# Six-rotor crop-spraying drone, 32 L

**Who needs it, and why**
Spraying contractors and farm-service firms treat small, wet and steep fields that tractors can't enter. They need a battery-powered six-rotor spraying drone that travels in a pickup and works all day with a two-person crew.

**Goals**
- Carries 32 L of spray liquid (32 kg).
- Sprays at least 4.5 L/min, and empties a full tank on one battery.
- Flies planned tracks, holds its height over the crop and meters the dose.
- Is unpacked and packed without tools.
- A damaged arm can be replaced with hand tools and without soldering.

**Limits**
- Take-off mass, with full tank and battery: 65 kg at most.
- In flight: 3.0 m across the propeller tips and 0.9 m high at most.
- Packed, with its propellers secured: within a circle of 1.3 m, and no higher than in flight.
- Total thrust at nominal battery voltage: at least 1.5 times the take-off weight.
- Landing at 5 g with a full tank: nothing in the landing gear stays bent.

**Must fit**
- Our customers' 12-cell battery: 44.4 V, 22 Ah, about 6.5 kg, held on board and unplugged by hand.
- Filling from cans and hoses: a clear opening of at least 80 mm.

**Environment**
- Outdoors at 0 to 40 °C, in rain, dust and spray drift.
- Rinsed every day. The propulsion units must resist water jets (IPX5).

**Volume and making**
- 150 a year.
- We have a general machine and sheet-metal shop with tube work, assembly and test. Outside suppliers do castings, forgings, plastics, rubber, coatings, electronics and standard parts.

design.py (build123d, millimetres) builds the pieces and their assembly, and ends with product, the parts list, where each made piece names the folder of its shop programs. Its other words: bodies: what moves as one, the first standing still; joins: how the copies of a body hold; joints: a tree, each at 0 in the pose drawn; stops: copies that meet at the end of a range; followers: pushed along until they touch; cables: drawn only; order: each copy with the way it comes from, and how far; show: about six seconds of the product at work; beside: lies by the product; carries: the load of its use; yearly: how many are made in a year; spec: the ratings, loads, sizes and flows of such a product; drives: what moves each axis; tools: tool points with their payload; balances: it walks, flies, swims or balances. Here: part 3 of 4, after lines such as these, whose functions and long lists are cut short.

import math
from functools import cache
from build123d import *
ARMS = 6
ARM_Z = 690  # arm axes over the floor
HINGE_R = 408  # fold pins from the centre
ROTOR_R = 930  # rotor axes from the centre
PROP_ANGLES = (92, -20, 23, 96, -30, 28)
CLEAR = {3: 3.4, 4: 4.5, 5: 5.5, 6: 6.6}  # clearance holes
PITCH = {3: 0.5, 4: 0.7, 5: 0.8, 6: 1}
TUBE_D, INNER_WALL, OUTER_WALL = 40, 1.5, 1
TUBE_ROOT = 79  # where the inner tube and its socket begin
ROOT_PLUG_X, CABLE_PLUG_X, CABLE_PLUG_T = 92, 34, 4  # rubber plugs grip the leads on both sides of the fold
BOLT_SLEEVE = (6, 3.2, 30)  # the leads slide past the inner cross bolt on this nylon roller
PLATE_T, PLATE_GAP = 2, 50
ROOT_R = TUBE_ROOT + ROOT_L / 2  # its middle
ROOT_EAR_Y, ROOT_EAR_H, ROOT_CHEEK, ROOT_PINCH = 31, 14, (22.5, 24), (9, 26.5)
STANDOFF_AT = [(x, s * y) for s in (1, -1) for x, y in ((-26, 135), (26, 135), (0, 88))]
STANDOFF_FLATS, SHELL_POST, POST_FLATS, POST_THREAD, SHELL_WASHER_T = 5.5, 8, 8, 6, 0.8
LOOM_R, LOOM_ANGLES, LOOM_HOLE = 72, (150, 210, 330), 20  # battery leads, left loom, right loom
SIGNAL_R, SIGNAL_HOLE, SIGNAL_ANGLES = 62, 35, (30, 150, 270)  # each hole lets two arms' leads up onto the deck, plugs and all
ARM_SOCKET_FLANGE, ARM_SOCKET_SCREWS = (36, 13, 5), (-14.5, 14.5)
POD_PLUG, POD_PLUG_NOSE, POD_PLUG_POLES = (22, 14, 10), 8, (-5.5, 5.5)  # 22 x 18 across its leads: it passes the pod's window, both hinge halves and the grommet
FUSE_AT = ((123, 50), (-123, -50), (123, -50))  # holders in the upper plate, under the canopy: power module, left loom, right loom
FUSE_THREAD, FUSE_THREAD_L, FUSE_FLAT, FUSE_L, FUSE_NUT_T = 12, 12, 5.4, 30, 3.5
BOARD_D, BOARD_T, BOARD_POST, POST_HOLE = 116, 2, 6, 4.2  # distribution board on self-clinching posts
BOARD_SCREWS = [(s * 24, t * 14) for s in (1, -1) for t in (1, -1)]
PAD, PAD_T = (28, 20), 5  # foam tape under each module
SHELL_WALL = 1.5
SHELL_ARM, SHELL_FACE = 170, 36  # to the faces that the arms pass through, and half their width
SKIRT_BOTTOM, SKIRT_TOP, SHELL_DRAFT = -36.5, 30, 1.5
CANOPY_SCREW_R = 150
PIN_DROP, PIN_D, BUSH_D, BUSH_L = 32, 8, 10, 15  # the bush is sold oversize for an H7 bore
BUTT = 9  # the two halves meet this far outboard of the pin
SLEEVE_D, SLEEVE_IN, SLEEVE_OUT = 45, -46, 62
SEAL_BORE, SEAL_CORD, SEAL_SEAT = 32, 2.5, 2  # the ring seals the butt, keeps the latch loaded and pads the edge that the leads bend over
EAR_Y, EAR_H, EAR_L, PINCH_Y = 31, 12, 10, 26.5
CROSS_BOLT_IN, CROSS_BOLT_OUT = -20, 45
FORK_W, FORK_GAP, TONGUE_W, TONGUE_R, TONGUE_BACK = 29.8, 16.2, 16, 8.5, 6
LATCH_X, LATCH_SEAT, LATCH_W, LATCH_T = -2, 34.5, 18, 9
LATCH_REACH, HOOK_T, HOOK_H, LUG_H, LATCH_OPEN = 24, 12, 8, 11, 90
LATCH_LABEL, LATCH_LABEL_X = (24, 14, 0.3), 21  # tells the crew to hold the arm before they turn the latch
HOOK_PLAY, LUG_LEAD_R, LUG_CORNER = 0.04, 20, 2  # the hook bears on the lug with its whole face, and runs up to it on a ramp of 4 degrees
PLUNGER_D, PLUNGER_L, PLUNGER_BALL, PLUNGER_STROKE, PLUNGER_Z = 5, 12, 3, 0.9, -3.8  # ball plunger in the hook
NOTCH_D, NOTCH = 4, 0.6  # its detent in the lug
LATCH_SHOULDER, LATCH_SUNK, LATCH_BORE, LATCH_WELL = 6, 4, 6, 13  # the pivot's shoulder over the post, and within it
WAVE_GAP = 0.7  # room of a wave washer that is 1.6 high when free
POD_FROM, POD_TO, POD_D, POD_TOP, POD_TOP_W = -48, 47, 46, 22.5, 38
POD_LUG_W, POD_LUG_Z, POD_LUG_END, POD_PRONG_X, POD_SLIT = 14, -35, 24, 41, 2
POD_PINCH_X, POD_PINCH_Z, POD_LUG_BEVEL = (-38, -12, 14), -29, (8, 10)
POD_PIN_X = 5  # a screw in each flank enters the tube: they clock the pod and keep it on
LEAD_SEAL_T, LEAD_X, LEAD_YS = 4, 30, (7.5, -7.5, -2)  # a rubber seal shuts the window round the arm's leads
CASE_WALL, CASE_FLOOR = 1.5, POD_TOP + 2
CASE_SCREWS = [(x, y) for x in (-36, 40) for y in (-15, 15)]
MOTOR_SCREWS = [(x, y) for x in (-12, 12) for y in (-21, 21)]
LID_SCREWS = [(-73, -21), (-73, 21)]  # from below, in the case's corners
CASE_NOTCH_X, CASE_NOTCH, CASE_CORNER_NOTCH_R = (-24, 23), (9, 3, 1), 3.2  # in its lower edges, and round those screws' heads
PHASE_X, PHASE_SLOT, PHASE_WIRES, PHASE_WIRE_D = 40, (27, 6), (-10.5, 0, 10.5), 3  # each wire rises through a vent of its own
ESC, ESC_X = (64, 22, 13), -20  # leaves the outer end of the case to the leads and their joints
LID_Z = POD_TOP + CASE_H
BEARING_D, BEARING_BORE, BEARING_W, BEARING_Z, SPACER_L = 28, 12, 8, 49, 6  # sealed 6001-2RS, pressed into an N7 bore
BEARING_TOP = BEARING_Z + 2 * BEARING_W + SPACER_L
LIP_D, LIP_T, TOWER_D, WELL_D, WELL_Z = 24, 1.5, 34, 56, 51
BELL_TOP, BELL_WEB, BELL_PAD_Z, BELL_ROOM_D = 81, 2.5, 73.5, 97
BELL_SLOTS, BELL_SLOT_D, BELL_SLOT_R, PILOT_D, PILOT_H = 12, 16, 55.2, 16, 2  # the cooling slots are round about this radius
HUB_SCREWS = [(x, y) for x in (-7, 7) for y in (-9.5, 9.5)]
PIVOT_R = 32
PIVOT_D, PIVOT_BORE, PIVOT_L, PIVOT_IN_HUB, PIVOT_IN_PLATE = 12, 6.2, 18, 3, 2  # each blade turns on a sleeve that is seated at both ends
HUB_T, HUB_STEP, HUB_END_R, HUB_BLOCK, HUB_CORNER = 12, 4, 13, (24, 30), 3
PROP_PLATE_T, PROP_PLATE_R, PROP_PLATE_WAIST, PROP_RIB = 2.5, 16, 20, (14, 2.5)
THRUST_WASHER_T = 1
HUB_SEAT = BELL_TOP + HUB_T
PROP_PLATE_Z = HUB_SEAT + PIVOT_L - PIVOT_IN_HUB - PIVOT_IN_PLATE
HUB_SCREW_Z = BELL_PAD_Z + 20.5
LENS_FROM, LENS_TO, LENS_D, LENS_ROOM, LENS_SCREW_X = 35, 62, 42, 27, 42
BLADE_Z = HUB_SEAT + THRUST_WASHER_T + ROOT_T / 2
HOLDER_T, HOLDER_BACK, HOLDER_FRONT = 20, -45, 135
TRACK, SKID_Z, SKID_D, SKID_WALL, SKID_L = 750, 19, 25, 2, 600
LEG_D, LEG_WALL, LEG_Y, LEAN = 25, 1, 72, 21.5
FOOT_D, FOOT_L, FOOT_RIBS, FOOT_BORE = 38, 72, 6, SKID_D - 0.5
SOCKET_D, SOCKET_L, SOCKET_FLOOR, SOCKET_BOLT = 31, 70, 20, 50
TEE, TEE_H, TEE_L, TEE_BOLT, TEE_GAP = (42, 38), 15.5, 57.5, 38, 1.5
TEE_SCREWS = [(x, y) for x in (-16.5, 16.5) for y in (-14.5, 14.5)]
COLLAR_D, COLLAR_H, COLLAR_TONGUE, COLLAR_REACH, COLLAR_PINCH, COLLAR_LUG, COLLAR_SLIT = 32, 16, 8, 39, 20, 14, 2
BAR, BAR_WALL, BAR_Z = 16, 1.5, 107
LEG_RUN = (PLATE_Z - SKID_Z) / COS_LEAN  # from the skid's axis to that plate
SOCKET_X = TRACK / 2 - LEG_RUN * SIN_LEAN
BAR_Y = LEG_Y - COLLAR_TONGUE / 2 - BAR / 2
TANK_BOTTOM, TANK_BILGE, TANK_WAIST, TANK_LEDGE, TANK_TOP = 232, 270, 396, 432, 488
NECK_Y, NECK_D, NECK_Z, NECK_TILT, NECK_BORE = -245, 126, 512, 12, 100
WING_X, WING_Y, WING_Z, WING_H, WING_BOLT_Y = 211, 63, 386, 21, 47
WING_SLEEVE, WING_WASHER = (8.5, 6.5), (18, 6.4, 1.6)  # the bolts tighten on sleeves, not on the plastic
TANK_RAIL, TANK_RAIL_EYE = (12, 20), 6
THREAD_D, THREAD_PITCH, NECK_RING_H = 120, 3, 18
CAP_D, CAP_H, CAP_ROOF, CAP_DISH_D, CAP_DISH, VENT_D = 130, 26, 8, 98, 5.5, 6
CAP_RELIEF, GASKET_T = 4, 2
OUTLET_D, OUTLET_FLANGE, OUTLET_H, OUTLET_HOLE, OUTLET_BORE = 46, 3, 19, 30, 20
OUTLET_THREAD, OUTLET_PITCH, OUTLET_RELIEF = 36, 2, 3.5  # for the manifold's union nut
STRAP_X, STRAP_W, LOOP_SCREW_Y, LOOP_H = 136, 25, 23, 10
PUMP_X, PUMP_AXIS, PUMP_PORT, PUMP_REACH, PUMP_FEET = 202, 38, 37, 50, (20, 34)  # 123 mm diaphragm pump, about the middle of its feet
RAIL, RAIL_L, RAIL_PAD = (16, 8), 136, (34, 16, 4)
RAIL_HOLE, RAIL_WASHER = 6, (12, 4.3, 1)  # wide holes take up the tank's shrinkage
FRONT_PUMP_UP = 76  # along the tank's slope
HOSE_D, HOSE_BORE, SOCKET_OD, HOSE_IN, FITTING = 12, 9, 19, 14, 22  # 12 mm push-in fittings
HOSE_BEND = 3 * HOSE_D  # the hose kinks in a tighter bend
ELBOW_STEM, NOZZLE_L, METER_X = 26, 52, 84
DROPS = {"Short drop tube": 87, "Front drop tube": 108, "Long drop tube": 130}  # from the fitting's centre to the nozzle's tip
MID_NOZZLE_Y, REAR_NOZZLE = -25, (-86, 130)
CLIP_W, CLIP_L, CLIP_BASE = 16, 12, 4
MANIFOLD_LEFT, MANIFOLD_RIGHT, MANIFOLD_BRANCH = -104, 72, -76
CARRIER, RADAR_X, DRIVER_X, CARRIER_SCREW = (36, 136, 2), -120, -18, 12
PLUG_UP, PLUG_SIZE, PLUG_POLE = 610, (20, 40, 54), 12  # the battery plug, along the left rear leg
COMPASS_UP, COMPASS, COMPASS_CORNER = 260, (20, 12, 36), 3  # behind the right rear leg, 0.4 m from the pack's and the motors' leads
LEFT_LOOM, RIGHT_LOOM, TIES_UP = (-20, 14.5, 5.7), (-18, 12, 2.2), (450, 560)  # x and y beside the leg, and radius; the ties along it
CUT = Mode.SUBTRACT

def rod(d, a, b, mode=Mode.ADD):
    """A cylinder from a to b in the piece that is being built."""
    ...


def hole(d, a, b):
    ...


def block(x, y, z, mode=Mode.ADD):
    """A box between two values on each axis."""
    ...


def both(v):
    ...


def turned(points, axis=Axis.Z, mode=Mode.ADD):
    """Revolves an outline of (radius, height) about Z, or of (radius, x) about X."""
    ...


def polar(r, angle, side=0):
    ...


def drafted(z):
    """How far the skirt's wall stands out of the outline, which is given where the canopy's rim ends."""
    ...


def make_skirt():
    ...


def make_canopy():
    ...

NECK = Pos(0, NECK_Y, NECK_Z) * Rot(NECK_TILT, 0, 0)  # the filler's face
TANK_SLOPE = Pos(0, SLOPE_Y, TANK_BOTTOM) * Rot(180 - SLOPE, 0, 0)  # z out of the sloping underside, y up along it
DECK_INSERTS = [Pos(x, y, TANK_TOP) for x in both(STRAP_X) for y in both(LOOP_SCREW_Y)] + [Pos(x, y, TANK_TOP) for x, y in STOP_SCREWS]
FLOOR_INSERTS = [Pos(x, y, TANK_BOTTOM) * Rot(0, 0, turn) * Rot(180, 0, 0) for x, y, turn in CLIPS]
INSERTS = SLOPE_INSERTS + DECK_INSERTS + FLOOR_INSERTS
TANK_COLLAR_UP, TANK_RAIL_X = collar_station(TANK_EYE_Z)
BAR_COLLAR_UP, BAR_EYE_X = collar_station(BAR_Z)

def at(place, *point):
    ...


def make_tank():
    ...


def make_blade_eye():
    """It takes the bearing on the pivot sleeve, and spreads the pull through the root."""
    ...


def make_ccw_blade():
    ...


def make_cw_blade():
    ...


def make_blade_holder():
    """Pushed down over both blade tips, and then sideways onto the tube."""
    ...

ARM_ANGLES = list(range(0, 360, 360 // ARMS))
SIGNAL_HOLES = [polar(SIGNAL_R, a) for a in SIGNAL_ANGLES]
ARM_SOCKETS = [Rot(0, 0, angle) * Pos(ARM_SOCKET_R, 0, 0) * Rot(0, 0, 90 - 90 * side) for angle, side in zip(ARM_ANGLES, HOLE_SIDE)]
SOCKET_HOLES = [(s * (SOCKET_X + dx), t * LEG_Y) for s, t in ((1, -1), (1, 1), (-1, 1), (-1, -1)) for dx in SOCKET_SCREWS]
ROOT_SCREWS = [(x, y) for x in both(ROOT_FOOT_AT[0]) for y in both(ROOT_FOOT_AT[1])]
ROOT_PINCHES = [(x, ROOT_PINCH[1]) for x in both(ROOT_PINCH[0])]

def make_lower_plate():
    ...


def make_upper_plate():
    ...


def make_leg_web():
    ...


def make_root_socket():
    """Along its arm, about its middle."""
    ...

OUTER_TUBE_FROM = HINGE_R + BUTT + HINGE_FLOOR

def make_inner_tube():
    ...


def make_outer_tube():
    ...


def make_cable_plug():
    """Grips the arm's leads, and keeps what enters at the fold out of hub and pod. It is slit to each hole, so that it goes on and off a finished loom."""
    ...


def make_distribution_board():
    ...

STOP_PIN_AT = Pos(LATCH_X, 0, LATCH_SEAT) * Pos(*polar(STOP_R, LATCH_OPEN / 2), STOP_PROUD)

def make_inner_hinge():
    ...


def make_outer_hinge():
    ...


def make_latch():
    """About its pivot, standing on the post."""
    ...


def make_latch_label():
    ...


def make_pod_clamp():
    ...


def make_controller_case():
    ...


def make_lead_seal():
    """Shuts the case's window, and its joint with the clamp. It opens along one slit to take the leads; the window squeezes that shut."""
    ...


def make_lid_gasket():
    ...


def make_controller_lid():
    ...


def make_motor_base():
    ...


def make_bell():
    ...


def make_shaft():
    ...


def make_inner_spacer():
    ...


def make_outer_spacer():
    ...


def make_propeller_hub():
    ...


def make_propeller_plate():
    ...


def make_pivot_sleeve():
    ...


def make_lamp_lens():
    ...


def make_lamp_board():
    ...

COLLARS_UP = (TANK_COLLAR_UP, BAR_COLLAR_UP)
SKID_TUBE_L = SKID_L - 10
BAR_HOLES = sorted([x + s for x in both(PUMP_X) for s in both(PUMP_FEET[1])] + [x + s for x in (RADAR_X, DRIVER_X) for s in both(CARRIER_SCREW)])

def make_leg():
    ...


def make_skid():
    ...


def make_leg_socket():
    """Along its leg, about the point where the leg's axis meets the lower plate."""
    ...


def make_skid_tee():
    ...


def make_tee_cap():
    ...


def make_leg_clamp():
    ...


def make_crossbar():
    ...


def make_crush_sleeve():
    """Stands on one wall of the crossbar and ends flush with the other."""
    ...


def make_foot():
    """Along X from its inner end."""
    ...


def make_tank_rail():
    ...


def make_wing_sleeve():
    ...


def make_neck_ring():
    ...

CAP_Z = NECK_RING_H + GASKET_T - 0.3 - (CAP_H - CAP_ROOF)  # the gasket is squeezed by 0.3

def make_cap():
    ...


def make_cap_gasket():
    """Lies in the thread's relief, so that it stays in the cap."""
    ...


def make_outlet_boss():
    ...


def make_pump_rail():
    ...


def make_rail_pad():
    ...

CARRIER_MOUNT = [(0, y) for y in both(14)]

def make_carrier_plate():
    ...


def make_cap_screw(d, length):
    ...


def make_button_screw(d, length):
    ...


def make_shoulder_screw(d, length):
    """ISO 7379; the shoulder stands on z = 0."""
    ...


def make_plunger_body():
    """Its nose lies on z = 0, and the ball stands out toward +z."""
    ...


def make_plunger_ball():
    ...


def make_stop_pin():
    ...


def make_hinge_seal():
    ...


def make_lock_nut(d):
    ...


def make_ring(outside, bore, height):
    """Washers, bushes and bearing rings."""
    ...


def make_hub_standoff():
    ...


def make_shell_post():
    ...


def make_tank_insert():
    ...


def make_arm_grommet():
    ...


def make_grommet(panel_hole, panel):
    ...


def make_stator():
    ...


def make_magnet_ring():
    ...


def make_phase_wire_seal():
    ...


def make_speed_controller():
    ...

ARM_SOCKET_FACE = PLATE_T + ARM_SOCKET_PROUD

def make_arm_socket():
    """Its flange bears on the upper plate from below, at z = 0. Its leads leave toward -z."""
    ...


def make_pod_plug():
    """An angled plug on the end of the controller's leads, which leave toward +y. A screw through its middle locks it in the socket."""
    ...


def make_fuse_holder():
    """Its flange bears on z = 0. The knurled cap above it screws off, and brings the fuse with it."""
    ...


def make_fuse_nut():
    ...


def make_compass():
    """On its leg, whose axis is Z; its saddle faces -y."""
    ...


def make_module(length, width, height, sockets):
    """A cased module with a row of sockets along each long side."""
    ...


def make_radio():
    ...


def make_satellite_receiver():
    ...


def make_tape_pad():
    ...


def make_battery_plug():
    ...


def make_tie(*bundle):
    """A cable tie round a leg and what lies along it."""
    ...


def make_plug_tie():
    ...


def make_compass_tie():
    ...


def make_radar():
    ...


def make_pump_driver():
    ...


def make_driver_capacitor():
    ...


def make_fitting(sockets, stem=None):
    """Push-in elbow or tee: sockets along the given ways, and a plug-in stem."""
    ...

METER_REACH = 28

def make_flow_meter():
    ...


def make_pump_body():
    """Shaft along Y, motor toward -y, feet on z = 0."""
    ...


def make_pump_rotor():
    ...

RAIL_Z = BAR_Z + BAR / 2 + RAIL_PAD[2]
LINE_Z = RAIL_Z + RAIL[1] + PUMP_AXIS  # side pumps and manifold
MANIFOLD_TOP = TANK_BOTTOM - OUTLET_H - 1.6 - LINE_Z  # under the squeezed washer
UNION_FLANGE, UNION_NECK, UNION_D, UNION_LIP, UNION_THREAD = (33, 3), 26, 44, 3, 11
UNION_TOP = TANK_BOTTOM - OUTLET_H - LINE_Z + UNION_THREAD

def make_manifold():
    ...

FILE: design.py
@cache
def make_union_nut():
    """Captive on the manifold: it squeezes the washer whichever way the ports point."""
    under, top = MANIFOLD_TOP - UNION_FLANGE[1], UNION_TOP
    lip, bore = UNION_NECK / 2 + 0.25, OUTLET_THREAD / 2
    with BuildPart() as nut:
        turned([(lip, under - UNION_LIP), (UNION_D / 2, under - UNION_LIP), (UNION_D / 2, top), (bore, top), (bore, under), (lip, under)])
        with BuildSketch(Plane.XY.offset(under - UNION_LIP)):  # grip ribs
            with PolarLocations(UNION_D / 2, 8):
                Rectangle(4, 3)
        extrude(amount=top - under + UNION_LIP)
    return nut.part


@cache
def make_hose_clip():
    """Its base lies on z = 0; the hose runs along Y, and snaps in between the jaws."""
    axis = TANK_BOTTOM - FRONT_PORT.Z
    with BuildPart() as clip:
        block(both(CLIP_W / 2), both(CLIP_L / 2), (0, axis + HOSE_D / 3))
        hole(HOSE_D, (0, -CLIP_L, axis), (0, CLIP_L, axis))
        hole(CLEAR[4], (0, 0, 0), (0, 0, axis))
        hole(8, (0, 0, CLIP_BASE), (0, 0, axis))
    return clip.part


@cache
def make_nozzle():
    """Its barb stands up from z = 0; the fan opens downward."""
    with BuildPart() as nozzle:
        r = HOSE_BORE / 2
        barbs = [point for z in (12, 7) for point in ((r, z), (r + 0.45, z - 4), (r, z - 4))]
        turned([(0, 12), *barbs, (r, 0), (7.5, 0), (8, -14), (5.5, -19), (7, -24), (5.5, -30), (0, -30)])
        with BuildSketch(Plane.XY.offset(-29)):
            SlotOverall(10.2, 10)
        with BuildSketch(Plane.XY.offset(-NOZZLE_L)):
            SlotOverall(26, 5)
        loft()
        hole(5, (0, 0, 12), (0, 0, -34))
        with BuildSketch(Plane.XY.offset(-33)):
            Rectangle(4, 2)
        with BuildSketch(Plane.XY.offset(-NOZZLE_L)):
            Rectangle(21, 2)
        loft(mode=CUT)
    return nozzle.part


@cache
def make_hose(points):
    with BuildLine() as path:
        FilletPolyline(*points, radius=HOSE_BEND) if len(points) > 2 else Line(*points)
    with BuildPart() as hose:
        with BuildSketch(Plane(points[0], z_dir=Vector(points[1]) - Vector(points[0]))):
            Circle(HOSE_D / 2)
            Circle(HOSE_BORE / 2, mode=CUT)
        sweep(path=path.line)
    return hose.part

@cache
def make_filler_strainer():
    with BuildPart() as basket:
        r = NECK_BORE / 2 - 4
        turned([(0, -60), (r - 14, -60), (r, 4), (r + 5, 4), (r + 5, 6), (r - 1.2, 6), (r - 15, -58.8), (0, -58.8)])
        with PolarLocations(18, 6):
            Cylinder(6, 130, mode=CUT)
    return basket.part


@cache
def make_breather_valve():
    """Pushed into the cap from above; its head bears on z = 0."""
    neck, roof = VENT_D / 2 + 0.2, CAP_DISH - CAP_ROOF
    with BuildPart() as valve:
        turned([(1.5, 1.5), (4, 1.5), (5, 0), (neck, 0), (neck, roof), (neck + 0.5, roof), (2.2, roof - 4), (1.5, roof - 4)])
    return valve.part


@cache
def make_strap_loop():
    """A strap eye on a base plate; its bar runs along Y."""
    half = STRAP_W / 2 + 3.5
    with BuildPart() as loop:
        rod(4, (0, -half, LOOP_H), (0, half, LOOP_H))
        block(both(5), both(LOOP_SCREW_Y + 5), (0, 2))
        for s in (1, -1):
            block(both(2.5), (s * (half - 2), s * (half + 2)), (0, LOOP_H + 2.5))
            hole(CLEAR[5], (0, s * LOOP_SCREW_Y, 0), (0, s * LOOP_SCREW_Y, 2))
    return loop.part


@cache
def make_strap():
    """Doubled through both loops; its spare length lies on top until a battery takes it up."""
    with BuildPart() as strap:
        with BuildSketch(Plane.XZ):
            SlotCenterToCenter(2 * STRAP_X, 7)
            SlotCenterToCenter(2 * STRAP_X, 4, mode=CUT)
            with Locations((STRAP_X / 4, 4.9)):
                RectangleRounded(1.45 * STRAP_X, 3, 1)
        extrude(amount=STRAP_W / 2, both=True)
    return strap.part


# ---------------------------------------------------------------- where the copies stand

X, Y, Z = (1, 0, 0), (0, 1, 0), (0, 0, 1)
NX, NY, NZ = (-1, 0, 0), (0, -1, 0), (0, 0, -1)
HUB = Pos(0, 0, ARM_Z)
ARM = [HUB * Rot(0, 0, angle) for angle in ARM_ANGLES]
HINGE = [arm * Pos(HINGE_R, 0, 0) for arm in ARM]
POD = [arm * Pos(ROTOR_R, 0, 0) for arm in ARM]
ROTOR = [Pos(pod.position) * Rot(0, 0, angle) for pod, angle in zip(POD, PROP_ANGLES)]
PIVOTS = [Rot(0, 0, angle) * Pos(PIVOT_R, 0, 0) for angle in (0, 180)]
SIDES = [Rot(0, 0, angle) for angle in (0, 180)]
LEG = [side * Pos(TRACK / 2, y, SKID_Z) * Rot(0, -LEAN, 0) for side in SIDES for y in both(LEG_Y)]  # right front, right rear, left rear, left front
SKID = [side * Pos(TRACK / 2, 0, SKID_Z) for side in SIDES]
RAIL_SEAT = [Pos(-PUMP_X, 0, RAIL_Z), Pos(PUMP_X, 0, RAIL_Z) * Rot(0, 0, 180), TANK_SLOPE * Pos(0, FRONT_PUMP_UP, 0) * Rot(0, 0, 180)]  # left, right, front
PUMP = [seat * Pos(0, 0, RAIL[1]) for seat in RAIL_SEAT]
CARRIERS = [Pos(x, 0, BAR_Z + BAR / 2) for x in (RADAR_X, DRIVER_X)]
MANIFOLD = Pos(0, PUMP_PORT, LINE_Z)
FRONT_PORT = at(PUMP[2], 0, PUMP_PORT, PUMP_AXIS)
METER = Pos(METER_X, FRONT_PORT.Y, FRONT_PORT.Z)
ELBOWS = [Pos(-PUMP_X - PUMP_REACH - ELBOW_STEM, PUMP_PORT, LINE_Z), Pos(PUMP_X + PUMP_REACH + ELBOW_STEM, -PUMP_PORT, LINE_Z) * Rot(0, 0, 180), METER * Pos(0, -METER_REACH - ELBOW_STEM, 0) * Rot(0, 0, 90)]
MID_TEE = Pos(METER_X, MID_NOZZLE_Y, FRONT_PORT.Z)
REAR_ELBOW = Pos(*REAR_NOZZLE, FRONT_PORT.Z)
OUTLETS = {"Short drop tube": [ELBOWS[0], ELBOWS[1], REAR_ELBOW], "Front drop tube": [ELBOWS[2]], "Long drop tube": [MID_TEE]}
SEATED = FITTING - HOSE_IN  # where a tube ends in a fitting
PORT_IN = PUMP_REACH - HOSE_IN
HOSES = {
    "Left suction hose": ((MANIFOLD_LEFT + HOSE_IN, PUMP_PORT, LINE_Z), (PORT_IN - PUMP_X, PUMP_PORT, LINE_Z)),
    "Right suction hose": ((MANIFOLD_RIGHT - HOSE_IN, PUMP_PORT, LINE_Z), (112, PUMP_PORT, LINE_Z), (112, -PUMP_PORT, LINE_Z), (PUMP_X - PORT_IN, -PUMP_PORT, LINE_Z)),
    "Front suction hose": ((MANIFOLD_BRANCH, PUMP_PORT - SEATED, LINE_Z), (MANIFOLD_BRANCH, -30, LINE_Z), (-104, FRONT_PORT.Y, FRONT_PORT.Z), (-PORT_IN, FRONT_PORT.Y, FRONT_PORT.Z)),
    "Middle spray hose": ((METER_X, FRONT_PORT.Y + METER_REACH - HOSE_IN, FRONT_PORT.Z), (METER_X, MID_NOZZLE_Y - SEATED, FRONT_PORT.Z)),
    "Rear spray hose": ((METER_X, MID_NOZZLE_Y + SEATED, FRONT_PORT.Z), (METER_X, REAR_NOZZLE[1], FRONT_PORT.Z), (REAR_NOZZLE[0] + SEATED, REAR_NOZZLE[1], FRONT_PORT.Z)),
}
DECK = PLATE_GAP / 2 + PLATE_T  # outer faces of the hub plates
BOARD_Z = BOARD_POST - PLATE_GAP / 2
MODULES = {"Flight controller": (0, 0, 0), "Radio": (10, -110, 0), "Satellite receiver": (0, 72, 0), "Power module": (*polar(87, 330), 330), "Bus hub": (*polar(87, 210), 210)}  # clear of plugs, fuses and pinch screws
MODULE_AT = {name: HUB * Pos(x, y, DECK) * Rot(0, 0, turn) for name, (x, y, turn) in MODULES.items()}
PLUG = LEG[2] * Pos((LEG_D + PLUG_SIZE[0]) / 2, 0, PLUG_UP - PLUG_SIZE[2])


def facing(point, way):
    """A place whose +z is the given way: a screw's head, or a nut's crown, looks that way."""
    return Location(Plane(point, z_dir=way))


def each(frames, *places):
    return [frame * place for frame in frames for place in places]


HERE = Location()
ALONG_Z = Rot(0, -90, 0)  # stands a tube that is drawn along X upright
ROOT = each(ARM, Pos(ROOT_R, 0, 0))
DECK_SOCKETS = each([HUB * Pos(0, 0, PLATE_GAP / 2)], *ARM_SOCKETS)
FUSES = [HUB * Pos(x, y, DECK) for x, y in FUSE_AT]
SHELL_POSTS = [HUB * facing((x, y, -DECK), NZ) for x, y in STANDOFF_AT] + [HUB * Pos(x, 0, DECK) for x in both(CANOPY_SCREW_R)]  # skirt, then canopy
PINCH = {end: [Pos(end - math.copysign(EAR_L / 2, end), y, EAR_H / 2 - 0.5) for y in both(PINCH_Y)] for end in (SLEEVE_IN, SLEEVE_OUT)}
BEARINGS = [Pos(0, 0, z) for z in (BEARING_TOP - BEARING_W, BEARING_Z)]
RAIL_ENDS = [(x, y) for x in both(PUMP_FEET[1]) for y in both(BAR_Y)]
CARRIER_ENDS = [(x, y) for x in both(CARRIER_SCREW) for y in both(BAR_Y)]
LEG_BOLTS = (LEG_RUN - SOCKET_BOLT, TEE_BOLT)
OUTWARD = [NY, Y] * 2  # away from the tank, in each leg's own frame
PLUNGER = facing((LATCH_X + LATCH_REACH + HOOK_PLAY, 0, LATCH_SEAT + PLUNGER_Z), NX)
BALL_IN = PLUNGER_STROKE - HOOK_PLAY - NOTCH  # how far the ball is pushed in where it lies in its notch
SLEEVE_REST = math.sqrt((TUBE_D / 2 - INNER_WALL) ** 2 - (BOLT_SLEEVE[0] / 2) ** 2)  # under the tube's axis
ON_ARM = Location(Plane.YZ)  # lays a flat piece across the arm
BAR_NUTS = [leg * facing(Vector(out) * -(COLLAR_TONGUE / 2 + BAR) + (-COLLAR_REACH, 0, BAR_COLLAR_UP), -Vector(out)) for leg, out in zip(LEG, OUTWARD)]

PLACES = {
    "Lower plate": [HUB * Pos(0, 0, -DECK)],
    "Upper plate": [HUB * Pos(0, 0, PLATE_GAP / 2)],
    "Root socket": ROOT,
    "Root screw, thread lock": each(ROOT, *[facing((x, y, s * DECK), (0, 0, s)) for s in (-1, 1) for x, y in ROOT_SCREWS]),
    "Root pinch screw, thread lock": each(ROOT, *[Pos(x, y, ROOT_EAR_H / 2) for x, y in ROOT_PINCHES]),
    "Locating screw, thread lock": each(ROOT, Pos(0, 0, PLATE_GAP / 2)),
    "Leg web": each(SIDES, *[HUB * Pos(SOCKET_X, y, -PLATE_GAP / 2) for y in both(LEG_Y)]),
    "Hub standoff": [HUB * Pos(x, y, -PLATE_GAP / 2) for x, y in STANDOFF_AT],
    "Shell post": SHELL_POSTS,
    "Post nut": [HUB * facing((x, 0, PLATE_GAP / 2), NZ) for x in both(CANOPY_SCREW_R)],
    "Standoff screw, thread lock": [HUB * Pos(x, y, DECK) for x, y in STANDOFF_AT],
    "Shell washer": each(SHELL_POSTS, Pos(0, 0, SHELL_POST + SHELL_WALL)),
    "Shell screw, nylon patch": each(SHELL_POSTS, Pos(0, 0, SHELL_POST + SHELL_WALL + SHELL_WASHER_T)),
    "Skirt": [HUB],
    "Canopy": [HUB],
    "Arm grommet": each(ARM, facing((SHELL_ARM + drafted(0) - SHELL_WALL / 2, 0, 0), X)),
    "Loom grommet": [HUB * facing((*polar(LOOM_R, a), SKIRT_BOTTOM), NZ) for a in LOOM_ANGLES],
    "Plate grommet": [HUB * Pos(*polar(LOOM_R, a), -PLATE_GAP / 2) for a in LOOM_ANGLES],
    "Signal grommet": [HUB * Pos(x, y, DECK) for x, y in SIGNAL_HOLES],
    "Arm socket": DECK_SOCKETS,
    "Flange screw, nylon patch": each(DECK_SOCKETS, *[Pos(x, 0, PLATE_T) for x in ARM_SOCKET_SCREWS]),
    "Pod plug": each(DECK_SOCKETS, Pos(0, 0, ARM_SOCKET_FACE)),
    "Plug screw, nylon patch": each(DECK_SOCKETS, Pos(0, 0, ARM_SOCKET_FACE + POD_PLUG[2])),
    "Fuse holder": FUSES,
    "Fuse holder nut": each(FUSES, Pos(0, 0, -PLATE_T - FUSE_NUT_T)),
    "Distribution board": [HUB * Pos(0, 0, BOARD_Z)],
    "Board post": [HUB * Pos(x, y, -DECK) for x, y in BOARD_SCREWS],
    "Board screw, thread lock": [HUB * Pos(x, y, BOARD_Z + BOARD_T) for x, y in BOARD_SCREWS],
    "Tape pad": [place * Pos(0, {"Radio": -4, "Satellite receiver": -3}.get(name, 0), 0) for name, place in MODULE_AT.items()],
    **{name: [place * Pos(0, 0, PAD_T)] for name, place in MODULE_AT.items()},
    "Battery plug": [PLUG],
    "Plug tie": [LEG[2] * Pos(0, 0, PLUG_UP - PLUG_SIZE[2] / 2)],
    "Left loom tie": [LEG[3] * Pos(0, 0, up) for up in TIES_UP],
    "Right loom tie": [LEG[1] * Pos(0, 0, up) for up in TIES_UP],
    "Compass": [LEG[1] * Pos(0, 0, COMPASS_UP)],
    "Compass tie": [LEG[1] * Pos(0, 0, COMPASS_UP - 2.4)],
    "Inner tube": each(ARM, Pos(TUBE_ROOT, 0, 0)),
    "Outer tube": each(ARM, Pos(OUTER_TUBE_FROM, 0, 0)),
    "Cable plug": [place * ON_ARM for arm, hinge in zip(ARM, HINGE) for place in (arm * Pos(ROOT_PLUG_X, 0, 0), hinge * Pos(CABLE_PLUG_X, 0, 0))],
    "Inner hinge": HINGE,
    "Outer hinge": HINGE,
    "Hinge pinch screw, thread lock": each(HINGE, *PINCH[SLEEVE_IN], *PINCH[SLEEVE_OUT]),
    "Hinge cross bolt": each(HINGE, *[Pos(x, 0, SLEEVE_D / 2) for x in (CROSS_BOLT_IN, CROSS_BOLT_OUT)]),
    "Hinge cross nut": each(HINGE, *[facing((x, 0, -SLEEVE_D / 2), NZ) for x in (CROSS_BOLT_IN, CROSS_BOLT_OUT)]),
    "Bolt sleeve": each(HINGE, Pos(CROSS_BOLT_IN, 0, -SLEEVE_REST)),
    "Hinge seal": each(HINGE, Pos(BUTT - SEAL_SEAT + SEAL_CORD / 2, 0, 0) * ON_ARM),
    "Hinge bush": each(HINGE, facing((0, -BUSH_L / 2, -PIN_DROP), Y)),
    "Hinge pin": each(HINGE, facing((0, -FORK_W / 2, -PIN_DROP), Y)),
    "Hinge nut": each(HINGE, facing((0, -FORK_W / 2, -PIN_DROP), NY)),
    "Latch": each(HINGE, Pos(LATCH_X, 0, LATCH_SEAT)),
    "Latch label": each(HINGE, Pos(LATCH_X + LATCH_LABEL_X, 0, LATCH_SEAT + LATCH_T)),
    "Plunger body": each(HINGE, PLUNGER),
    "Plunger ball": each(HINGE, PLUNGER * Pos(0, 0, -BALL_IN)),
    "Stop pin": each(HINGE, STOP_PIN_AT),
    "Latch pivot": each(HINGE, Pos(LATCH_X, 0, LATCH_SEAT - LATCH_SUNK)),
    "Latch wave washer": each(HINGE, Pos(LATCH_X, 0, LATCH_SEAT + LATCH_SHOULDER - WAVE_GAP)),
    "Pod clamp": POD,
    "Pod pinch screw, thread lock": each(POD, *[facing((x, -POD_LUG_W / 2, POD_PINCH_Z), NY) for x in POD_PINCH_X]),
    "Pod locating screw, thread lock": each(POD, *[facing((POD_PIN_X, y, 0), (0, y, 0)) for y in both(POD_D / 2)]),
    "Controller case": POD,
    "Case screw, thread lock": each(POD, *[Pos(x, y, CASE_FLOOR) for x, y in CASE_SCREWS]),
    "Speed controller": each(POD, Pos(ESC_X, 0, CASE_FLOOR)),
    "Lead seal": each(POD, Pos(0, 0, CASE_FLOOR - LEAD_SEAL_T)),
    "Lid gasket": each(POD, Pos(0, 0, LID_Z)),
    "Controller lid": POD,
    "Phase wire seal": each(POD, Pos(PHASE_X, 0, LID_Z)),
    "Lid screw, thread lock": each(POD, *[facing((x, y, POD_TOP + CASE_NOTCH[2]), NZ) for x, y in LID_SCREWS]),
    "Motor base": POD,
    "Motor screw, thread lock": each(POD, *[Pos(x, y, WELL_Z) for x, y in MOTOR_SCREWS]),
    "Stator": POD,
    "Bearing outer ring": each(POD, *BEARINGS),
    "Bearing inner ring": each(POD, *BEARINGS),
    "Outer spacer": each(POD, Pos(0, 0, BEARING_Z + BEARING_W)),
    "Inner spacer": each(POD, Pos(0, 0, BEARING_Z + BEARING_W)),
    "Shaft": ROTOR,
    "Bell": ROTOR,
    "Magnet ring": ROTOR,
    "Bell screw, thread lock": each(ROTOR, Pos(0, 0, BELL_TOP + PILOT_H)),
    "Propeller hub": ROTOR,
    "Hub screw, thread lock": each(ROTOR, *[Pos(x, y, HUB_SCREW_Z) for x, y in HUB_SCREWS]),
    "Blade washer": each(ROTOR, *[pivot * Pos(0, 0, HUB_SEAT) for pivot in PIVOTS]),
    "Blade eye": each(ROTOR, *[pivot * Pos(0, 0, BLADE_Z) for pivot in PIVOTS]),
    "CCW blade": each(ROTOR[0::2], *[pivot * Pos(0, 0, BLADE_Z) for pivot in PIVOTS]),
    "CW blade": each(ROTOR[1::2], *[pivot * Pos(0, 0, BLADE_Z) for pivot in PIVOTS]),
    "Blade wave washer": each(ROTOR, *[pivot * Pos(0, 0, PROP_PLATE_Z - WAVE_GAP) for pivot in PIVOTS]),
    "Propeller plate": each(ROTOR, Pos(0, 0, PROP_PLATE_Z)),
    "Pivot sleeve": each(ROTOR, *[pivot * Pos(0, 0, HUB_SEAT - PIVOT_IN_HUB) for pivot in PIVOTS]),
    "Pivot bolt, thread lock": each(ROTOR, *[pivot * facing((0, 0, BELL_TOP + HUB_STEP), NZ) for pivot in PIVOTS]),
    "Pivot nut": each(ROTOR, *[pivot * Pos(0, 0, PROP_PLATE_Z + PROP_PLATE_T + PROP_RIB[1]) for pivot in PIVOTS]),
    "Blade holder": [Pos(0, 600, k * HOLDER_T) * Rot(0, 0, 90) for k in range(ARMS)],
    "Lamp lens": POD,
    "Lamp board": each(POD, facing((LENS_FROM, 0, 0), X)),
    "Lens screw": each(POD, *[facing((LENS_SCREW_X, y, 0), (0, y, 0)) for y in both(POD_D / 2)]),
    "Leg socket": each(LEG, Pos(0, 0, LEG_RUN)),
    "Socket screw, thread lock": [HUB * Pos(x, y, DECK) for x, y in SOCKET_HOLES],
    "Leg": each(LEG, Pos(0, 0, TEE_H + 1) * Rot(0, 0, 90) * ALONG_Z),
    "Leg bolt": [leg * facing(Vector(out) * SOCKET_D / 2 + (0, 0, up), out) for leg, out in zip(LEG, OUTWARD) for up in LEG_BOLTS],
    "Leg nut": [leg * facing(Vector(out) * -SOCKET_D / 2 + (0, 0, up), -Vector(out)) for leg, out in zip(LEG, OUTWARD) for up in LEG_BOLTS],
    "Leg clamp": [leg * Pos(0, 0, up) * Rot(180 * (out == Y), 0, 0) for leg, out in zip(LEG, OUTWARD) for up in COLLARS_UP],
    "Clamp screw, thread lock": [leg * facing(Vector(out) * COLLAR_LUG / 2 + (COLLAR_PINCH, 0, up), out) for leg, out in zip(LEG, OUTWARD) for up in COLLARS_UP],
    "Clamp locating screw, thread lock": [leg * facing(Vector(out) * COLLAR_D / 2 + (0, 0, up), out) for leg, out in zip(LEG, OUTWARD) for up in COLLARS_UP],
    "Tank rail screw, thread lock": [leg * facing(Vector(out) * COLLAR_TONGUE / 2 + (-COLLAR_REACH, 0, TANK_COLLAR_UP), out) for leg, out in zip(LEG, OUTWARD)],
    "Crossbar bolt": [leg * facing(Vector(out) * COLLAR_TONGUE / 2 + (-COLLAR_REACH, 0, BAR_COLLAR_UP), out) for leg, out in zip(LEG, OUTWARD)],
    "Crossbar washer": BAR_NUTS,
    "Crossbar nut": each(BAR_NUTS, Pos(0, 0, 1)),
    "Skid tee": LEG,
    "Tee cap": LEG,
    "Tee screw, thread lock": each(LEG, *[Pos(x, y, TEE_H) for x, y in TEE_SCREWS]),
    "Skid": each(SKID, Pos(0, -SKID_TUBE_L / 2, 0) * Rot(0, 0, 90)),
    "Foot": each(SKID, *[Rot(0, 0, turn) * Pos(SKID_L / 2 - FOOT_L, 0, 0) for turn in (-90, 90)]),
    "Crossbar": [Pos(0, y, BAR_Z) for y in both(BAR_Y)],
    "Crush sleeve": [Pos(x, y, BAR_Z) * turn * Pos(0, 0, BAR_WALL - BAR / 2) for xs, turn in ((BAR_HOLES, HERE), (both(BAR_EYE_X), Rot(90, 0, 0))) for y in both(BAR_Y) for x in xs],
    "Tank": [HERE],
    "Neck ring": [NECK],
    "Filler strainer": [NECK],
    "Cap": [NECK * Pos(0, 0, CAP_Z)],
    "Cap gasket": [NECK * Pos(0, 0, NECK_RING_H - 0.3)],
    "Breather valve": [NECK * Pos(0, 0, CAP_Z + CAP_H - CAP_DISH)],
    "Outlet boss": [Pos(0, PUMP_PORT, TANK_BOTTOM)],
    "Outlet washer": [MANIFOLD * Pos(0, 0, MANIFOLD_TOP)],
    "Manifold": [MANIFOLD],
    "Union nut": [MANIFOLD],
    "Tank rail": [Pos(x, 0, WING_Z - TANK_RAIL[1]) for x in both(TANK_RAIL_X)],
    "Wing sleeve": [Pos(x, y, WING_Z) for x in both(TANK_RAIL_X) for y in both(WING_BOLT_Y)],
    "Tank washer": [Pos(x, y, WING_Z + WING_H) for x in both(TANK_RAIL_X) for y in both(WING_BOLT_Y)],
    "Tank bolt, thread lock": [Pos(x, y, WING_Z + WING_H + WING_WASHER[2]) for x in both(TANK_RAIL_X) for y in both(WING_BOLT_Y)],
    "Tank insert": INSERTS,
    "Strap loop": [Pos(x, 0, TANK_TOP) for x in both(STRAP_X)],
    "Deck screw, thread lock": [place * Pos(0, 0, 2 * (abs(place.position.X) == STRAP_X)) for place in DECK_INSERTS],
    "Battery strap": [Pos(0, 0, TANK_TOP + LOOP_H)],
    "Hose clip": FLOOR_INSERTS,
    "Clip screw, thread lock": each(FLOOR_INSERTS, Pos(0, 0, CLIP_BASE)),
    "Pump rail": each(RAIL_SEAT, *[Pos(x, 0, 0) for x in both(PUMP_FEET[1])]),
    "Rail pad": each(RAIL_SEAT[:2], *[Pos(x, y, -RAIL_PAD[2]) for x, y in RAIL_ENDS]),
    "Rail washer": each(RAIL_SEAT, *[Pos(x, y, RAIL[1]) for x, y in RAIL_ENDS]),
    "Rail bolt": each(RAIL_SEAT[:2], *[Pos(x, y, RAIL[1] + RAIL_WASHER[2]) for x, y in RAIL_ENDS]),
    "Rail nut": each(RAIL_SEAT[:2], *[facing((x, y, -RAIL_PAD[2] - BAR), NZ) for x, y in RAIL_ENDS]),
    "Front rail screw, thread lock": each(RAIL_SEAT[2:], *[Pos(x, y, RAIL[1] + RAIL_WASHER[2]) for x, y in RAIL_ENDS]),
    "Pump body": PUMP,
    "Pump rotor": PUMP,
    "Pump screw, thread lock": each(PUMP, *[Pos(x, y, 5) for x in both(PUMP_FEET[1]) for y in both(PUMP_FEET[0])]),
    "Carrier plate": CARRIERS,
    "Carrier bolt": each(CARRIERS[:1], *[Pos(x, y, CARRIER[2]) for x, y in CARRIER_ENDS]),
    "Driver bolt": each(CARRIERS[1:], *[Pos(x, y, CARRIER[2]) for x, y in CARRIER_ENDS]),
    "Carrier nut": each(CARRIERS, *[facing((x, y, -BAR), NZ) for x, y in CARRIER_ENDS]),
    "Terrain radar": [CARRIERS[0]],
    "Pump driver": [CARRIERS[1] * Pos(0, 0, CARRIER[2])],
    "Driver capacitor": [CARRIERS[1] * Pos(1 - CARRIER[0] / 2, -28, CARRIER[2] + 8.5)],
    "Module screw, nylon patch": [CARRIERS[0] * Pos(x, y, CARRIER[2]) for x, y in CARRIER_MOUNT] + [CARRIERS[1] * facing((x, y, 0), NZ) for x, y in CARRIER_MOUNT],
    "Flow meter": [METER],
    "Plug-in elbow": ELBOWS,
    "Union tee": [MID_TEE],
    "Union elbow": [REAR_ELBOW],
    **{name: [HERE] for name in HOSES},
    **{name: each(fittings, Pos(0, 0, -SEATED)) for name, fittings in OUTLETS.items()},
    "Nozzle": [Pos(fitting.position) * Pos(0, 0, NOZZLE_L - DROPS[name]) for name, fittings in OUTLETS.items() for fitting in fittings],
}


def make_drop_tube(name):
    return make_hose(((0, 0, 0), (0, 0, SEATED + NOZZLE_L - DROPS[name])))


def copies(name, piece):
    return [place * piece for place in PLACES[name]]


if __name__ == "__main__":
    assembly = Compound(children=[
        *copies("Lower plate", make_lower_plate()),  # Lower plate
        *copies("Upper plate", make_upper_plate()),  # Upper plate
        *copies("Root socket", make_root_socket()),  # Root socket
        *copies("Root screw, thread lock", make_button_screw(5, 10)),  # Root screw, thread lock
        *copies("Root pinch screw, thread lock", make_cap_screw(4, 14)),  # Root pinch screw, thread lock
        *copies("Locating screw, thread lock", make_button_screw(3, 8)),  # Locating screw, thread lock
        *copies("Leg web", make_leg_web()),  # Leg web
        *copies("Hub standoff", make_hub_standoff()),  # Hub standoff
        *copies("Shell post", make_shell_post()),  # Shell post
        *copies("Post nut", make_lock_nut(3)),  # Post nut
        *copies("Standoff screw, thread lock", make_button_screw(3, 8)),  # Standoff screw, thread lock
        *copies("Shell washer", make_ring(9, 3.2, SHELL_WASHER_T)),  # Shell washer
        *copies("Shell screw, nylon patch", make_button_screw(3, 6)),  # Shell screw, nylon patch
        *copies("Skirt", make_skirt()),  # Skirt
        *copies("Canopy", make_canopy()),  # Canopy
        *copies("Arm grommet", make_arm_grommet()),  # Arm grommet
        *copies("Loom grommet", make_grommet(LOOM_HOLE, SHELL_WALL)),  # Loom grommet
        *copies("Plate grommet", make_grommet(LOOM_HOLE, PLATE_T)),  # Plate grommet
        *copies("Signal grommet", make_grommet(SIGNAL_HOLE, PLATE_T)),  # Signal grommet
        *copies("Arm socket", make_arm_socket()),  # Arm socket
        *copies("Flange screw, nylon patch", make_button_screw(3, 6)),  # Flange screw, nylon patch
        *copies("Pod plug", make_pod_plug()),  # Pod plug
        *copies("Plug screw, nylon patch", make_button_screw(3, 25)),  # Plug screw, nylon patch
        *copies("Fuse holder", make_fuse_holder()),  # Fuse holder
        *copies("Fuse holder nut", make_fuse_nut()),  # Fuse holder nut
        *copies("Distribution board", make_distribution_board()),  # Distribution board
        *copies("Board post", make_ring(POST_HOLE, 3, PLATE_T + BOARD_POST)),  # Board post
        *copies("Board screw, thread lock", make_button_screw(3, 6)),  # Board screw, thread lock
        *copies("Tape pad", make_tape_pad()),  # Tape pad
        *copies("Flight controller", make_module(72, 53, 17, 6)),  # Flight controller
        *copies("Radio", make_radio()),  # Radio
        *copies("Satellite receiver", make_satellite_receiver()),  # Satellite receiver
        *copies("Power module", make_module(54, 34, 14, 2)),  # Power module
        *copies("Bus hub", make_module(58, 40, 14, 4)),  # Bus hub
        *copies("Battery plug", make_battery_plug()),  # Battery plug
        *copies("Plug tie", make_plug_tie()),  # Plug tie
        *copies("Left loom tie", make_tie(LEFT_LOOM)),  # Left loom tie
        *copies("Right loom tie", make_tie(RIGHT_LOOM)),  # Right loom tie
        *copies("Compass", make_compass()),  # Compass
        *copies("Compass tie", make_compass_tie()),  # Compass tie
        *copies("Inner tube", make_inner_tube()),  # Inner tube
        *copies("Outer tube", make_outer_tube()),  # Outer tube
        *copies("Cable plug", make_cable_plug()),  # Cable plug
        *copies("Inner hinge", make_inner_hinge()),  # Inner hinge
        *copies("Outer hinge", make_outer_hinge()),  # Outer hinge
        *copies("Hinge pinch screw, thread lock", make_cap_screw(3, 12)),  # Hinge pinch screw, thread lock
        *copies("Hinge cross bolt", make_cap_screw(3, 50)),  # Hinge cross bolt
        *copies("Hinge cross nut", make_lock_nut(3)),  # Hinge cross nut
        *copies("Bolt sleeve", make_ring(*BOLT_SLEEVE)),  # Bolt sleeve
        *copies("Hinge seal", make_hinge_seal()),  # Hinge seal
        *copies("Hinge bush", make_ring(BUSH_D, PIN_D + 0.02, BUSH_L)),  # Hinge bush
        *copies("Hinge pin", make_shoulder_screw(PIN_D, 30)),  # Hinge pin
        *copies("Hinge nut", make_lock_nut(6)),  # Hinge nut
        *copies("Latch label", make_latch_label()),  # Latch label
        *copies("Latch", make_latch()),  # Latch
        *copies("Plunger body", make_plunger_body()),  # Plunger body
        *copies("Plunger ball", make_plunger_ball()),  # Plunger ball
        *copies("Stop pin", make_stop_pin()),  # Stop pin
        *copies("Latch pivot", make_shoulder_screw(LATCH_BORE, LATCH_SHOULDER + LATCH_SUNK)),  # Latch pivot
        *copies("Latch wave washer", make_ring(12, 6.4, 0.5)),  # Latch wave washer
        *copies("Pod clamp", make_pod_clamp()),  # Pod clamp
        *copies("Pod pinch screw, thread lock", make_cap_screw(4, 14)),  # Pod pinch screw, thread lock
        *copies("Pod locating screw, thread lock", make_button_screw(3, 6)),  # Pod locating screw, thread lock
        *copies("Controller case", make_controller_case()),  # Controller case
        *copies("Case screw, thread lock", make_button_screw(3, 8)),  # Case screw, thread lock
        *copies("Speed controller", make_speed_controller()),  # Speed controller

        *copies("Lead seal", make_lead_seal()),  # Lead seal
        *copies("Lid gasket", make_lid_gasket()),  # Lid gasket
        *copies("Controller lid", make_controller_lid()),  # Controller lid
        *copies("Phase wire seal", make_phase_wire_seal()),  # Phase wire seal
        *copies("Lid screw, thread lock", make_cap_screw(3, 25)),  # Lid screw, thread lock
        *copies("Motor base", make_motor_base()),  # Motor base
        *copies("Motor screw, thread lock", make_cap_screw(4, 16)),  # Motor screw, thread lock
        *copies("Stator", make_stator()),  # Stator
        *copies("Bearing outer ring", make_ring(BEARING_D, 17.5, BEARING_W)),  # Bearing outer ring
        *copies("Bearing inner ring", make_ring(17.1, BEARING_BORE, BEARING_W)),  # Bearing inner ring
        *copies("Outer spacer", make_outer_spacer()),  # Outer spacer
        *copies("Inner spacer", make_inner_spacer()),  # Inner spacer
        *copies("Shaft", make_shaft()),  # Shaft
        *copies("Bell", make_bell()),  # Bell
        *copies("Magnet ring", make_magnet_ring()),  # Magnet ring
        *copies("Bell screw, thread lock", make_cap_screw(5, 12)),  # Bell screw, thread lock
        *copies("Propeller hub", make_propeller_hub()),  # Propeller hub
        *copies("Hub screw, thread lock", make_cap_screw(4, 20)),  # Hub screw, thread lock
        *copies("Blade washer", make_ring(24, PIVOT_D + 0.2, THRUST_WASHER_T)),  # Blade washer
        *copies("Blade eye", make_blade_eye()),  # Blade eye
        *copies("CCW blade", make_ccw_blade()),  # CCW blade
        *copies("CW blade", make_cw_blade()),  # CW blade
        *copies("Blade wave washer", make_ring(21, PIVOT_D + 0.4, 0.5)),  # Blade wave washer
        *copies("Propeller plate", make_propeller_plate()),  # Propeller plate
        *copies("Pivot sleeve", make_pivot_sleeve()),  # Pivot sleeve
        *copies("Pivot bolt, thread lock", make_button_screw(6, 35)),  # Pivot bolt, thread lock
        *copies("Pivot nut", make_lock_nut(6)),  # Pivot nut
        *copies("Blade holder", make_blade_holder()),  # Blade holder
        *copies("Lamp lens", make_lamp_lens()),  # Lamp lens
        *copies("Lamp board", make_lamp_board()),  # Lamp board
        *copies("Lens screw", make_button_screw(3, 10)),  # Lens screw
        *copies("Leg socket", make_leg_socket()),  # Leg socket
        *copies("Socket screw, thread lock", make_cap_screw(5, 65)),  # Socket screw, thread lock
        *copies("Leg", make_leg()),  # Leg
        *copies("Leg bolt", make_button_screw(4, 40)),  # Leg bolt
        *copies("Leg nut", make_lock_nut(4)),  # Leg nut
        *copies("Leg clamp", make_leg_clamp()),  # Leg clamp
        *copies("Clamp screw, thread lock", make_cap_screw(4, 14)),  # Clamp screw, thread lock
        *copies("Clamp locating screw, thread lock", make_button_screw(3, 6)),  # Clamp locating screw, thread lock
        *copies("Tank rail screw, thread lock", make_cap_screw(5, 16)),  # Tank rail screw, thread lock
        *copies("Crossbar bolt", make_button_screw(5, 35)),  # Crossbar bolt
        *copies("Crossbar washer", make_ring(10, 5.3, 1)),  # Crossbar washer
        *copies("Crossbar nut", make_lock_nut(5)),  # Crossbar nut
        *copies("Skid tee", make_skid_tee()),  # Skid tee
        *copies("Tee cap", make_tee_cap()),  # Tee cap
        *copies("Tee screw, thread lock", make_cap_screw(3, 25)),  # Tee screw, thread lock
        *copies("Skid", make_skid()),  # Skid
        *copies("Foot", make_foot()),  # Foot
        *copies("Crossbar", make_crossbar()),  # Crossbar
        *copies("Crush sleeve", make_crush_sleeve()),  # Crush sleeve
        *copies("Tank", make_tank()),  # Tank
        *copies("Neck ring", make_neck_ring()),  # Neck ring
        *copies("Filler strainer", make_filler_strainer()),  # Filler strainer
        *copies("Cap", make_cap()),  # Cap
        *copies("Cap gasket", make_cap_gasket()),  # Cap gasket
        *copies("Breather valve", make_breather_valve()),  # Breather valve
        *copies("Outlet boss", make_outlet_boss()),  # Outlet boss
        *copies("Outlet washer", make_ring(32, OUTLET_BORE, 2)),  # Outlet washer
        *copies("Manifold", make_manifold()),  # Manifold
        *copies("Union nut", make_union_nut()),  # Union nut
        *copies("Tank rail", make_tank_rail()),  # Tank rail
        *copies("Wing sleeve", make_wing_sleeve()),  # Wing sleeve
        *copies("Tank washer", make_ring(*WING_WASHER)),  # Tank washer
        *copies("Tank bolt, thread lock", make_cap_screw(6, 40)),  # Tank bolt, thread lock
        *copies("Tank insert", make_tank_insert()),  # Tank insert
        *copies("Strap loop", make_strap_loop()),  # Strap loop
        *copies("Deck screw, thread lock", make_button_screw(4, 8)),  # Deck screw, thread lock
        *copies("Battery strap", make_strap()),  # Battery strap
        *copies("Hose clip", make_hose_clip()),  # Hose clip
        *copies("Clip screw, thread lock", make_button_screw(4, 12)),  # Clip screw, thread lock
        *copies("Pump rail", make_pump_rail()),  # Pump rail
        *copies("Rail pad", make_rail_pad()),  # Rail pad
        *copies("Rail washer", make_ring(*RAIL_WASHER)),  # Rail washer
        *copies("Rail bolt", make_button_screw(4, 35)),  # Rail bolt
        *copies("Rail nut", make_lock_nut(4)),  # Rail nut
        *copies("Front rail screw, thread lock", make_button_screw(4, 16)),  # Front rail screw, thread lock
        *copies("Pump body", make_pump_body()),  # Pump body
        *copies("Pump rotor", make_pump_rotor()),  # Pump rotor
        *copies("Pump screw, thread lock", make_cap_screw(4, 12)),  # Pump screw, thread lock
        *copies("Carrier plate", make_carrier_plate()),  # Carrier plate
        *copies("Carrier bolt", make_button_screw(4, 25)),  # Carrier bolt
        *copies("Driver bolt", make_button_screw(4, 40)),  # Driver bolt
        *copies("Carrier nut", make_lock_nut(4)),  # Carrier nut
        *copies("Terrain radar", make_radar()),  # Terrain radar
        *copies("Pump driver", make_pump_driver()),  # Pump driver
        *copies("Driver capacitor", make_driver_capacitor()),  # Driver capacitor
        *copies("Module screw, nylon patch", make_button_screw(3, 8)),  # Module screw, nylon patch
        *copies("Flow meter", make_flow_meter()),  # Flow meter
        *copies("Plug-in elbow", make_fitting((NZ,), X)),  # Plug-in elbow
        *copies("Union tee", make_fitting((Y, NY, NZ))),  # Union tee
        *copies("Union elbow", make_fitting((X, NZ))),  # Union elbow
        *copies("Left suction hose", make_hose(HOSES["Left suction hose"])),  # Left suction hose
        *copies("Right suction hose", make_hose(HOSES["Right suction hose"])),  # Right suction hose
        *copies("Front suction hose", make_hose(HOSES["Front suction hose"])),  # Front suction hose
        *copies("Middle spray hose", make_hose(HOSES["Middle spray hose"])),  # Middle spray hose
        *copies("Rear spray hose", make_hose(HOSES["Rear spray hose"])),  # Rear spray hose
        *copies("Short drop tube", make_drop_tube("Short drop tube")),  # Short drop tube
        *copies("Front drop tube", make_drop_tube("Front drop tube")),  # Front drop tube
        *copies("Long drop tube", make_drop_tube("Long drop tube")),  # Long drop tube
        *copies("Nozzle", make_nozzle()),  # Nozzle
    ])


# ---------------------------------------------------------------- the product


def named(name, k=0, of=1):
    """The copies of a piece: all of them, or those of the k-th of so many like units."""
    count = len(PLACES[name]) // of
    return [f"{name}-{k * count + i + 1}" for i in range(count)]


def on_arm(k, *names):
    return [copy for name in names for copy in named(name, k, ARMS)]


def blades(k):
    return named("CW blade" if k % 2 else "CCW blade", k // 2, ARMS // 2)


def spot(place, *point):
    return [round(v, 2) for v in at(place, *point)]


def heading(place, way):
    return [round(v, 6) for v in (at(place, *way) - place.position).normalized()]


def put(what, way, travel, place=HERE):
    return {"put": [what] if isinstance(what, str) else what, "from": heading(place, way), "travel": travel}


def group(name, first, *steps):
    return {"group": name, "steps": [{"put": [first] if isinstance(first, str) else first}, *steps]}


def made(name, material, finish, **more):
    return {name: {"folder": name.lower().replace(" ", "_"), "material": material, "finish": finish, **more}}


def unit(name, sold_as, material, finish, grams, **more):
    return {name: {"bought": sold_as, "material": material, "finish": finish, "grams": grams, **more}}


def thread(male, d, a, b, pitch=None):
    return {"male": male, "d": d, "pitch": pitch or PITCH[d], "from": list(a), "to": list(b)}


ALU, HARD_ALU = "aluminium 6061-T6", "aluminium 7075-T6"
BLACK, SILVER, DARK_PAINT = "#1b1b1d anodised aluminium", "aluminium", "#232426 paint"
STAINLESS = {"material": "stainless steel 304", "finish": "stainless steel"}
STANDARD = {
    "Root screw, thread lock": "ISO7380 M5x10", "Root pinch screw, thread lock": "ISO4762 M4x14", "Locating screw, thread lock": "ISO7380 M3x8", "Standoff screw, thread lock": "ISO7380 M3x8", "Shell screw, nylon patch": "ISO7380 M3x6",
    "Post nut": "ISO10511 M3", "Board post": "STANDOFF M3x8", "Board screw, thread lock": "ISO7380 M3x6", "Hinge pinch screw, thread lock": "ISO4762 M3x12", "Hinge cross bolt": "ISO4762 M3x50",
    "Hinge cross nut": "ISO10511 M3", "Hinge nut": "ISO7040 M6", "Pod pinch screw, thread lock": "ISO4762 M4x14", "Case screw, thread lock": "ISO7380 M3x8", "Lid screw, thread lock": "ISO4762 M3x25",
    "Motor screw, thread lock": "ISO4762 M4x16", "Bearing outer ring": "BEARING 6001", "Bearing inner ring": "BEARING 6001", "Bell screw, thread lock": "ISO4762 M5x12", "Hub screw, thread lock": "ISO4762 M4x20",
    "Lens screw": "ISO7380 M3x10", "Socket screw, thread lock": "ISO4762 M5x65", "Leg bolt": "ISO7380 M4x40", "Leg nut": "ISO10511 M4", "Clamp screw, thread lock": "ISO4762 M4x14",
    "Tank rail screw, thread lock": "ISO4762 M5x16", "Crossbar bolt": "ISO7380 M5x35", "Crossbar washer": "ISO7089 M5", "Crossbar nut": "ISO7040 M5", "Tee screw, thread lock": "ISO4762 M3x25",
    "Tank bolt, thread lock": "ISO4762 M6x40", "Deck screw, thread lock": "ISO7380 M4x8", "Rail bolt": "ISO7380 M4x35", "Rail nut": "ISO10511 M4", "Front rail screw, thread lock": "ISO7380 M4x16",
    "Pump screw, thread lock": "ISO4762 M4x12", "Carrier bolt": "ISO7380 M4x25", "Carrier nut": "ISO10511 M4", "Module screw, nylon patch": "ISO7380 M3x8",
    "Driver bolt": "ISO7380 M4x40", "Clip screw, thread lock": "ISO7380 M4x12", "Pod locating screw, thread lock": "ISO7380 M3x6", "Clamp locating screw, thread lock": "ISO7380 M3x6",
    "Pivot bolt, thread lock": "ISO7380 M6x35", "Pivot nut": "ISO7040 M6", "Flange screw, nylon patch": "ISO7380 M3x6", "Plug screw, nylon patch": "ISO7380 M3x25",
}
BLACK_SCREWS = ("Pod pinch screw, thread lock", "Lid screw, thread lock", "Lens screw")
MOTOR = "frameless outer-rotor brushless motor 9616, 110 KV, 36 slots, 42 poles, 12 to 14 cells, 4800 W peak, sensorless"
PLUNGER_UNIT = "ball plunger M5 x 12, slot, stainless, 6 to 12 N, thread lock"
FUSE_UNIT = "panel fuse holder 5 x 20 with screw cap and nut, 10 A, 125 V DC, with its ceramic time-lag fuse (2, 5 and 3.15 A)"
MANIFOLD_UNIT = "tank outlet strainer with union nut M36 x 2, empty-tank sensor 5 V and three 12 mm push-in outlets"
PUMP_UNIT = "diaphragm pump with brushless motor 48 V 60 W, 5 L/min, 3.5 bar, 12 mm push-in ports"

pieces = {
    **made("Lower plate", HARD_ALU, DARK_PAINT), **made("Upper plate", HARD_ALU, DARK_PAINT), **made("Root socket", ALU, BLACK), **made("Leg web", ALU, BLACK),
    **made("Skirt", "ASA", "#c8101a plastic"), **made("Canopy", "ASA", "#c8101a plastic"),
    **made("Distribution board", "FR4", "green"), **made("Lamp board", "FR4", "white"),
    **made("Inner tube", HARD_ALU, BLACK), **made("Outer tube", HARD_ALU, BLACK),
    **made("Cable plug", "rubber EPDM", "black rubber"), **made("Lead seal", "rubber EPDM", "black rubber"), **made("Lid gasket", "foam", "#b4b6b8 foam"), **made("Crush sleeve", ALU, SILVER), **made("Wing sleeve", HARD_ALU, SILVER),
    **made("Inner hinge", HARD_ALU, BLACK), **made("Outer hinge", HARD_ALU, BLACK), **made("Latch", HARD_ALU, BLACK),
    **made("Pod clamp", ALU, SILVER), **made("Controller case", ALU, SILVER), **made("Controller lid", ALU, SILVER),
    **made("Motor base", ALU, SILVER), **made("Bell", ALU, SILVER), **made("Shaft", "stainless steel 303", "stainless steel"),
    **made("Inner spacer", ALU, SILVER), **made("Outer spacer", ALU, SILVER),
    **made("Propeller hub", HARD_ALU, SILVER), **made("Propeller plate", HARD_ALU, SILVER), **made("Pivot sleeve", HARD_ALU, SILVER), **made("Blade holder", "foam", "#1b1b1d foam"),
    **made("Blade eye", HARD_ALU, SILVER), **made("CCW blade", "PA6-GF30", "#2c2d30 plastic"), **made("CW blade", "PA6-GF30", "#2c2d30 plastic"), **made("Lamp lens", "PC", "clear"),
    **made("Leg socket", ALU, BLACK), **made("Leg", HARD_ALU, BLACK), **made("Leg clamp", ALU, BLACK), **made("Skid tee", ALU, BLACK), **made("Tee cap", ALU, BLACK),
    **made("Skid", HARD_ALU, BLACK), **made("Foot", "rubber EPDM", "black rubber"), **made("Crossbar", ALU, BLACK),
    **made("Tank", "HDPE", "#e9e9e4 plastic"), **made("Tank rail", ALU, BLACK),
    **made("Neck ring", "HDPE", "#e9e9e4 plastic", threads=[thread(True, THREAD_D, (0, 0, NECK_RING_H), (0, 0, 0), THREAD_PITCH)]),
    **made("Cap", "PP", "#e3d60f plastic", threads=[thread(False, THREAD_D, (0, 0, 0), (0, 0, CAP_H - CAP_ROOF - CAP_RELIEF), THREAD_PITCH)]),
    **made("Cap gasket", "rubber EPDM", "black rubber"),
    **made("Outlet boss", "HDPE", "#e9e9e4 plastic", threads=[thread(True, OUTLET_THREAD, (0, 0, -OUTLET_H), (0, 0, -OUTLET_FLANGE - OUTLET_RELIEF), OUTLET_PITCH)]),
    **made("Pump rail", ALU, BLACK), **made("Rail pad", ALU, BLACK), **made("Carrier plate", HARD_ALU, DARK_PAINT),
    **{name: {"bought": size, **(STAINLESS if size.startswith("ISO") else {})} for name, size in STANDARD.items()},
    **{name: {"bought": STANDARD[name], **STAINLESS, "finish": "#1b1b1d blackened stainless steel"} for name in BLACK_SCREWS},
    **unit("Hub standoff", "hexagon standoff M3 x 50, aluminium", "aluminium", "#b01818 anodised aluminium", 3.5, threads=[thread(False, 3, (0, 0, 0), (0, 0, 10)), thread(False, 3, (0, 0, PLATE_GAP), (0, 0, PLATE_GAP - 10))]),
    **unit("Shell post", "male-female hexagon standoff M3 x 8 + 6, 8 across flats, aluminium", "aluminium", "aluminium", 1.2, threads=[thread(True, 3, (0, 0, -0.75), (0, 0, -POST_THREAD)), thread(False, 3, (0, 0, SHELL_POST), (0, 0, SHELL_POST - POST_THREAD))]),
    **unit("Shell washer", "large washer ISO 7093 M3, 9 x 0.8, stainless", "stainless steel 304", "stainless steel", 0.35),
    **unit("Arm grommet", "rubber grommet for a 46 mm hole, 46 x 40", "rubber EPDM", "black rubber", 5, flexible=True),
    **unit("Loom grommet", "rubber grommet for a 20 mm hole, 20 x 15, 1.5 mm panel", "rubber", "black rubber", 1.9, flexible=True),
    **unit("Tape pad", "acrylic foam tape 28 x 20 x 5", "foam", "dark grey plastic", 1),
    **unit("Flight controller", "agricultural flight controller with inertial sensors and barometer, 5 V 5 W", "aluminium", "#3a3d42 paint", 87),
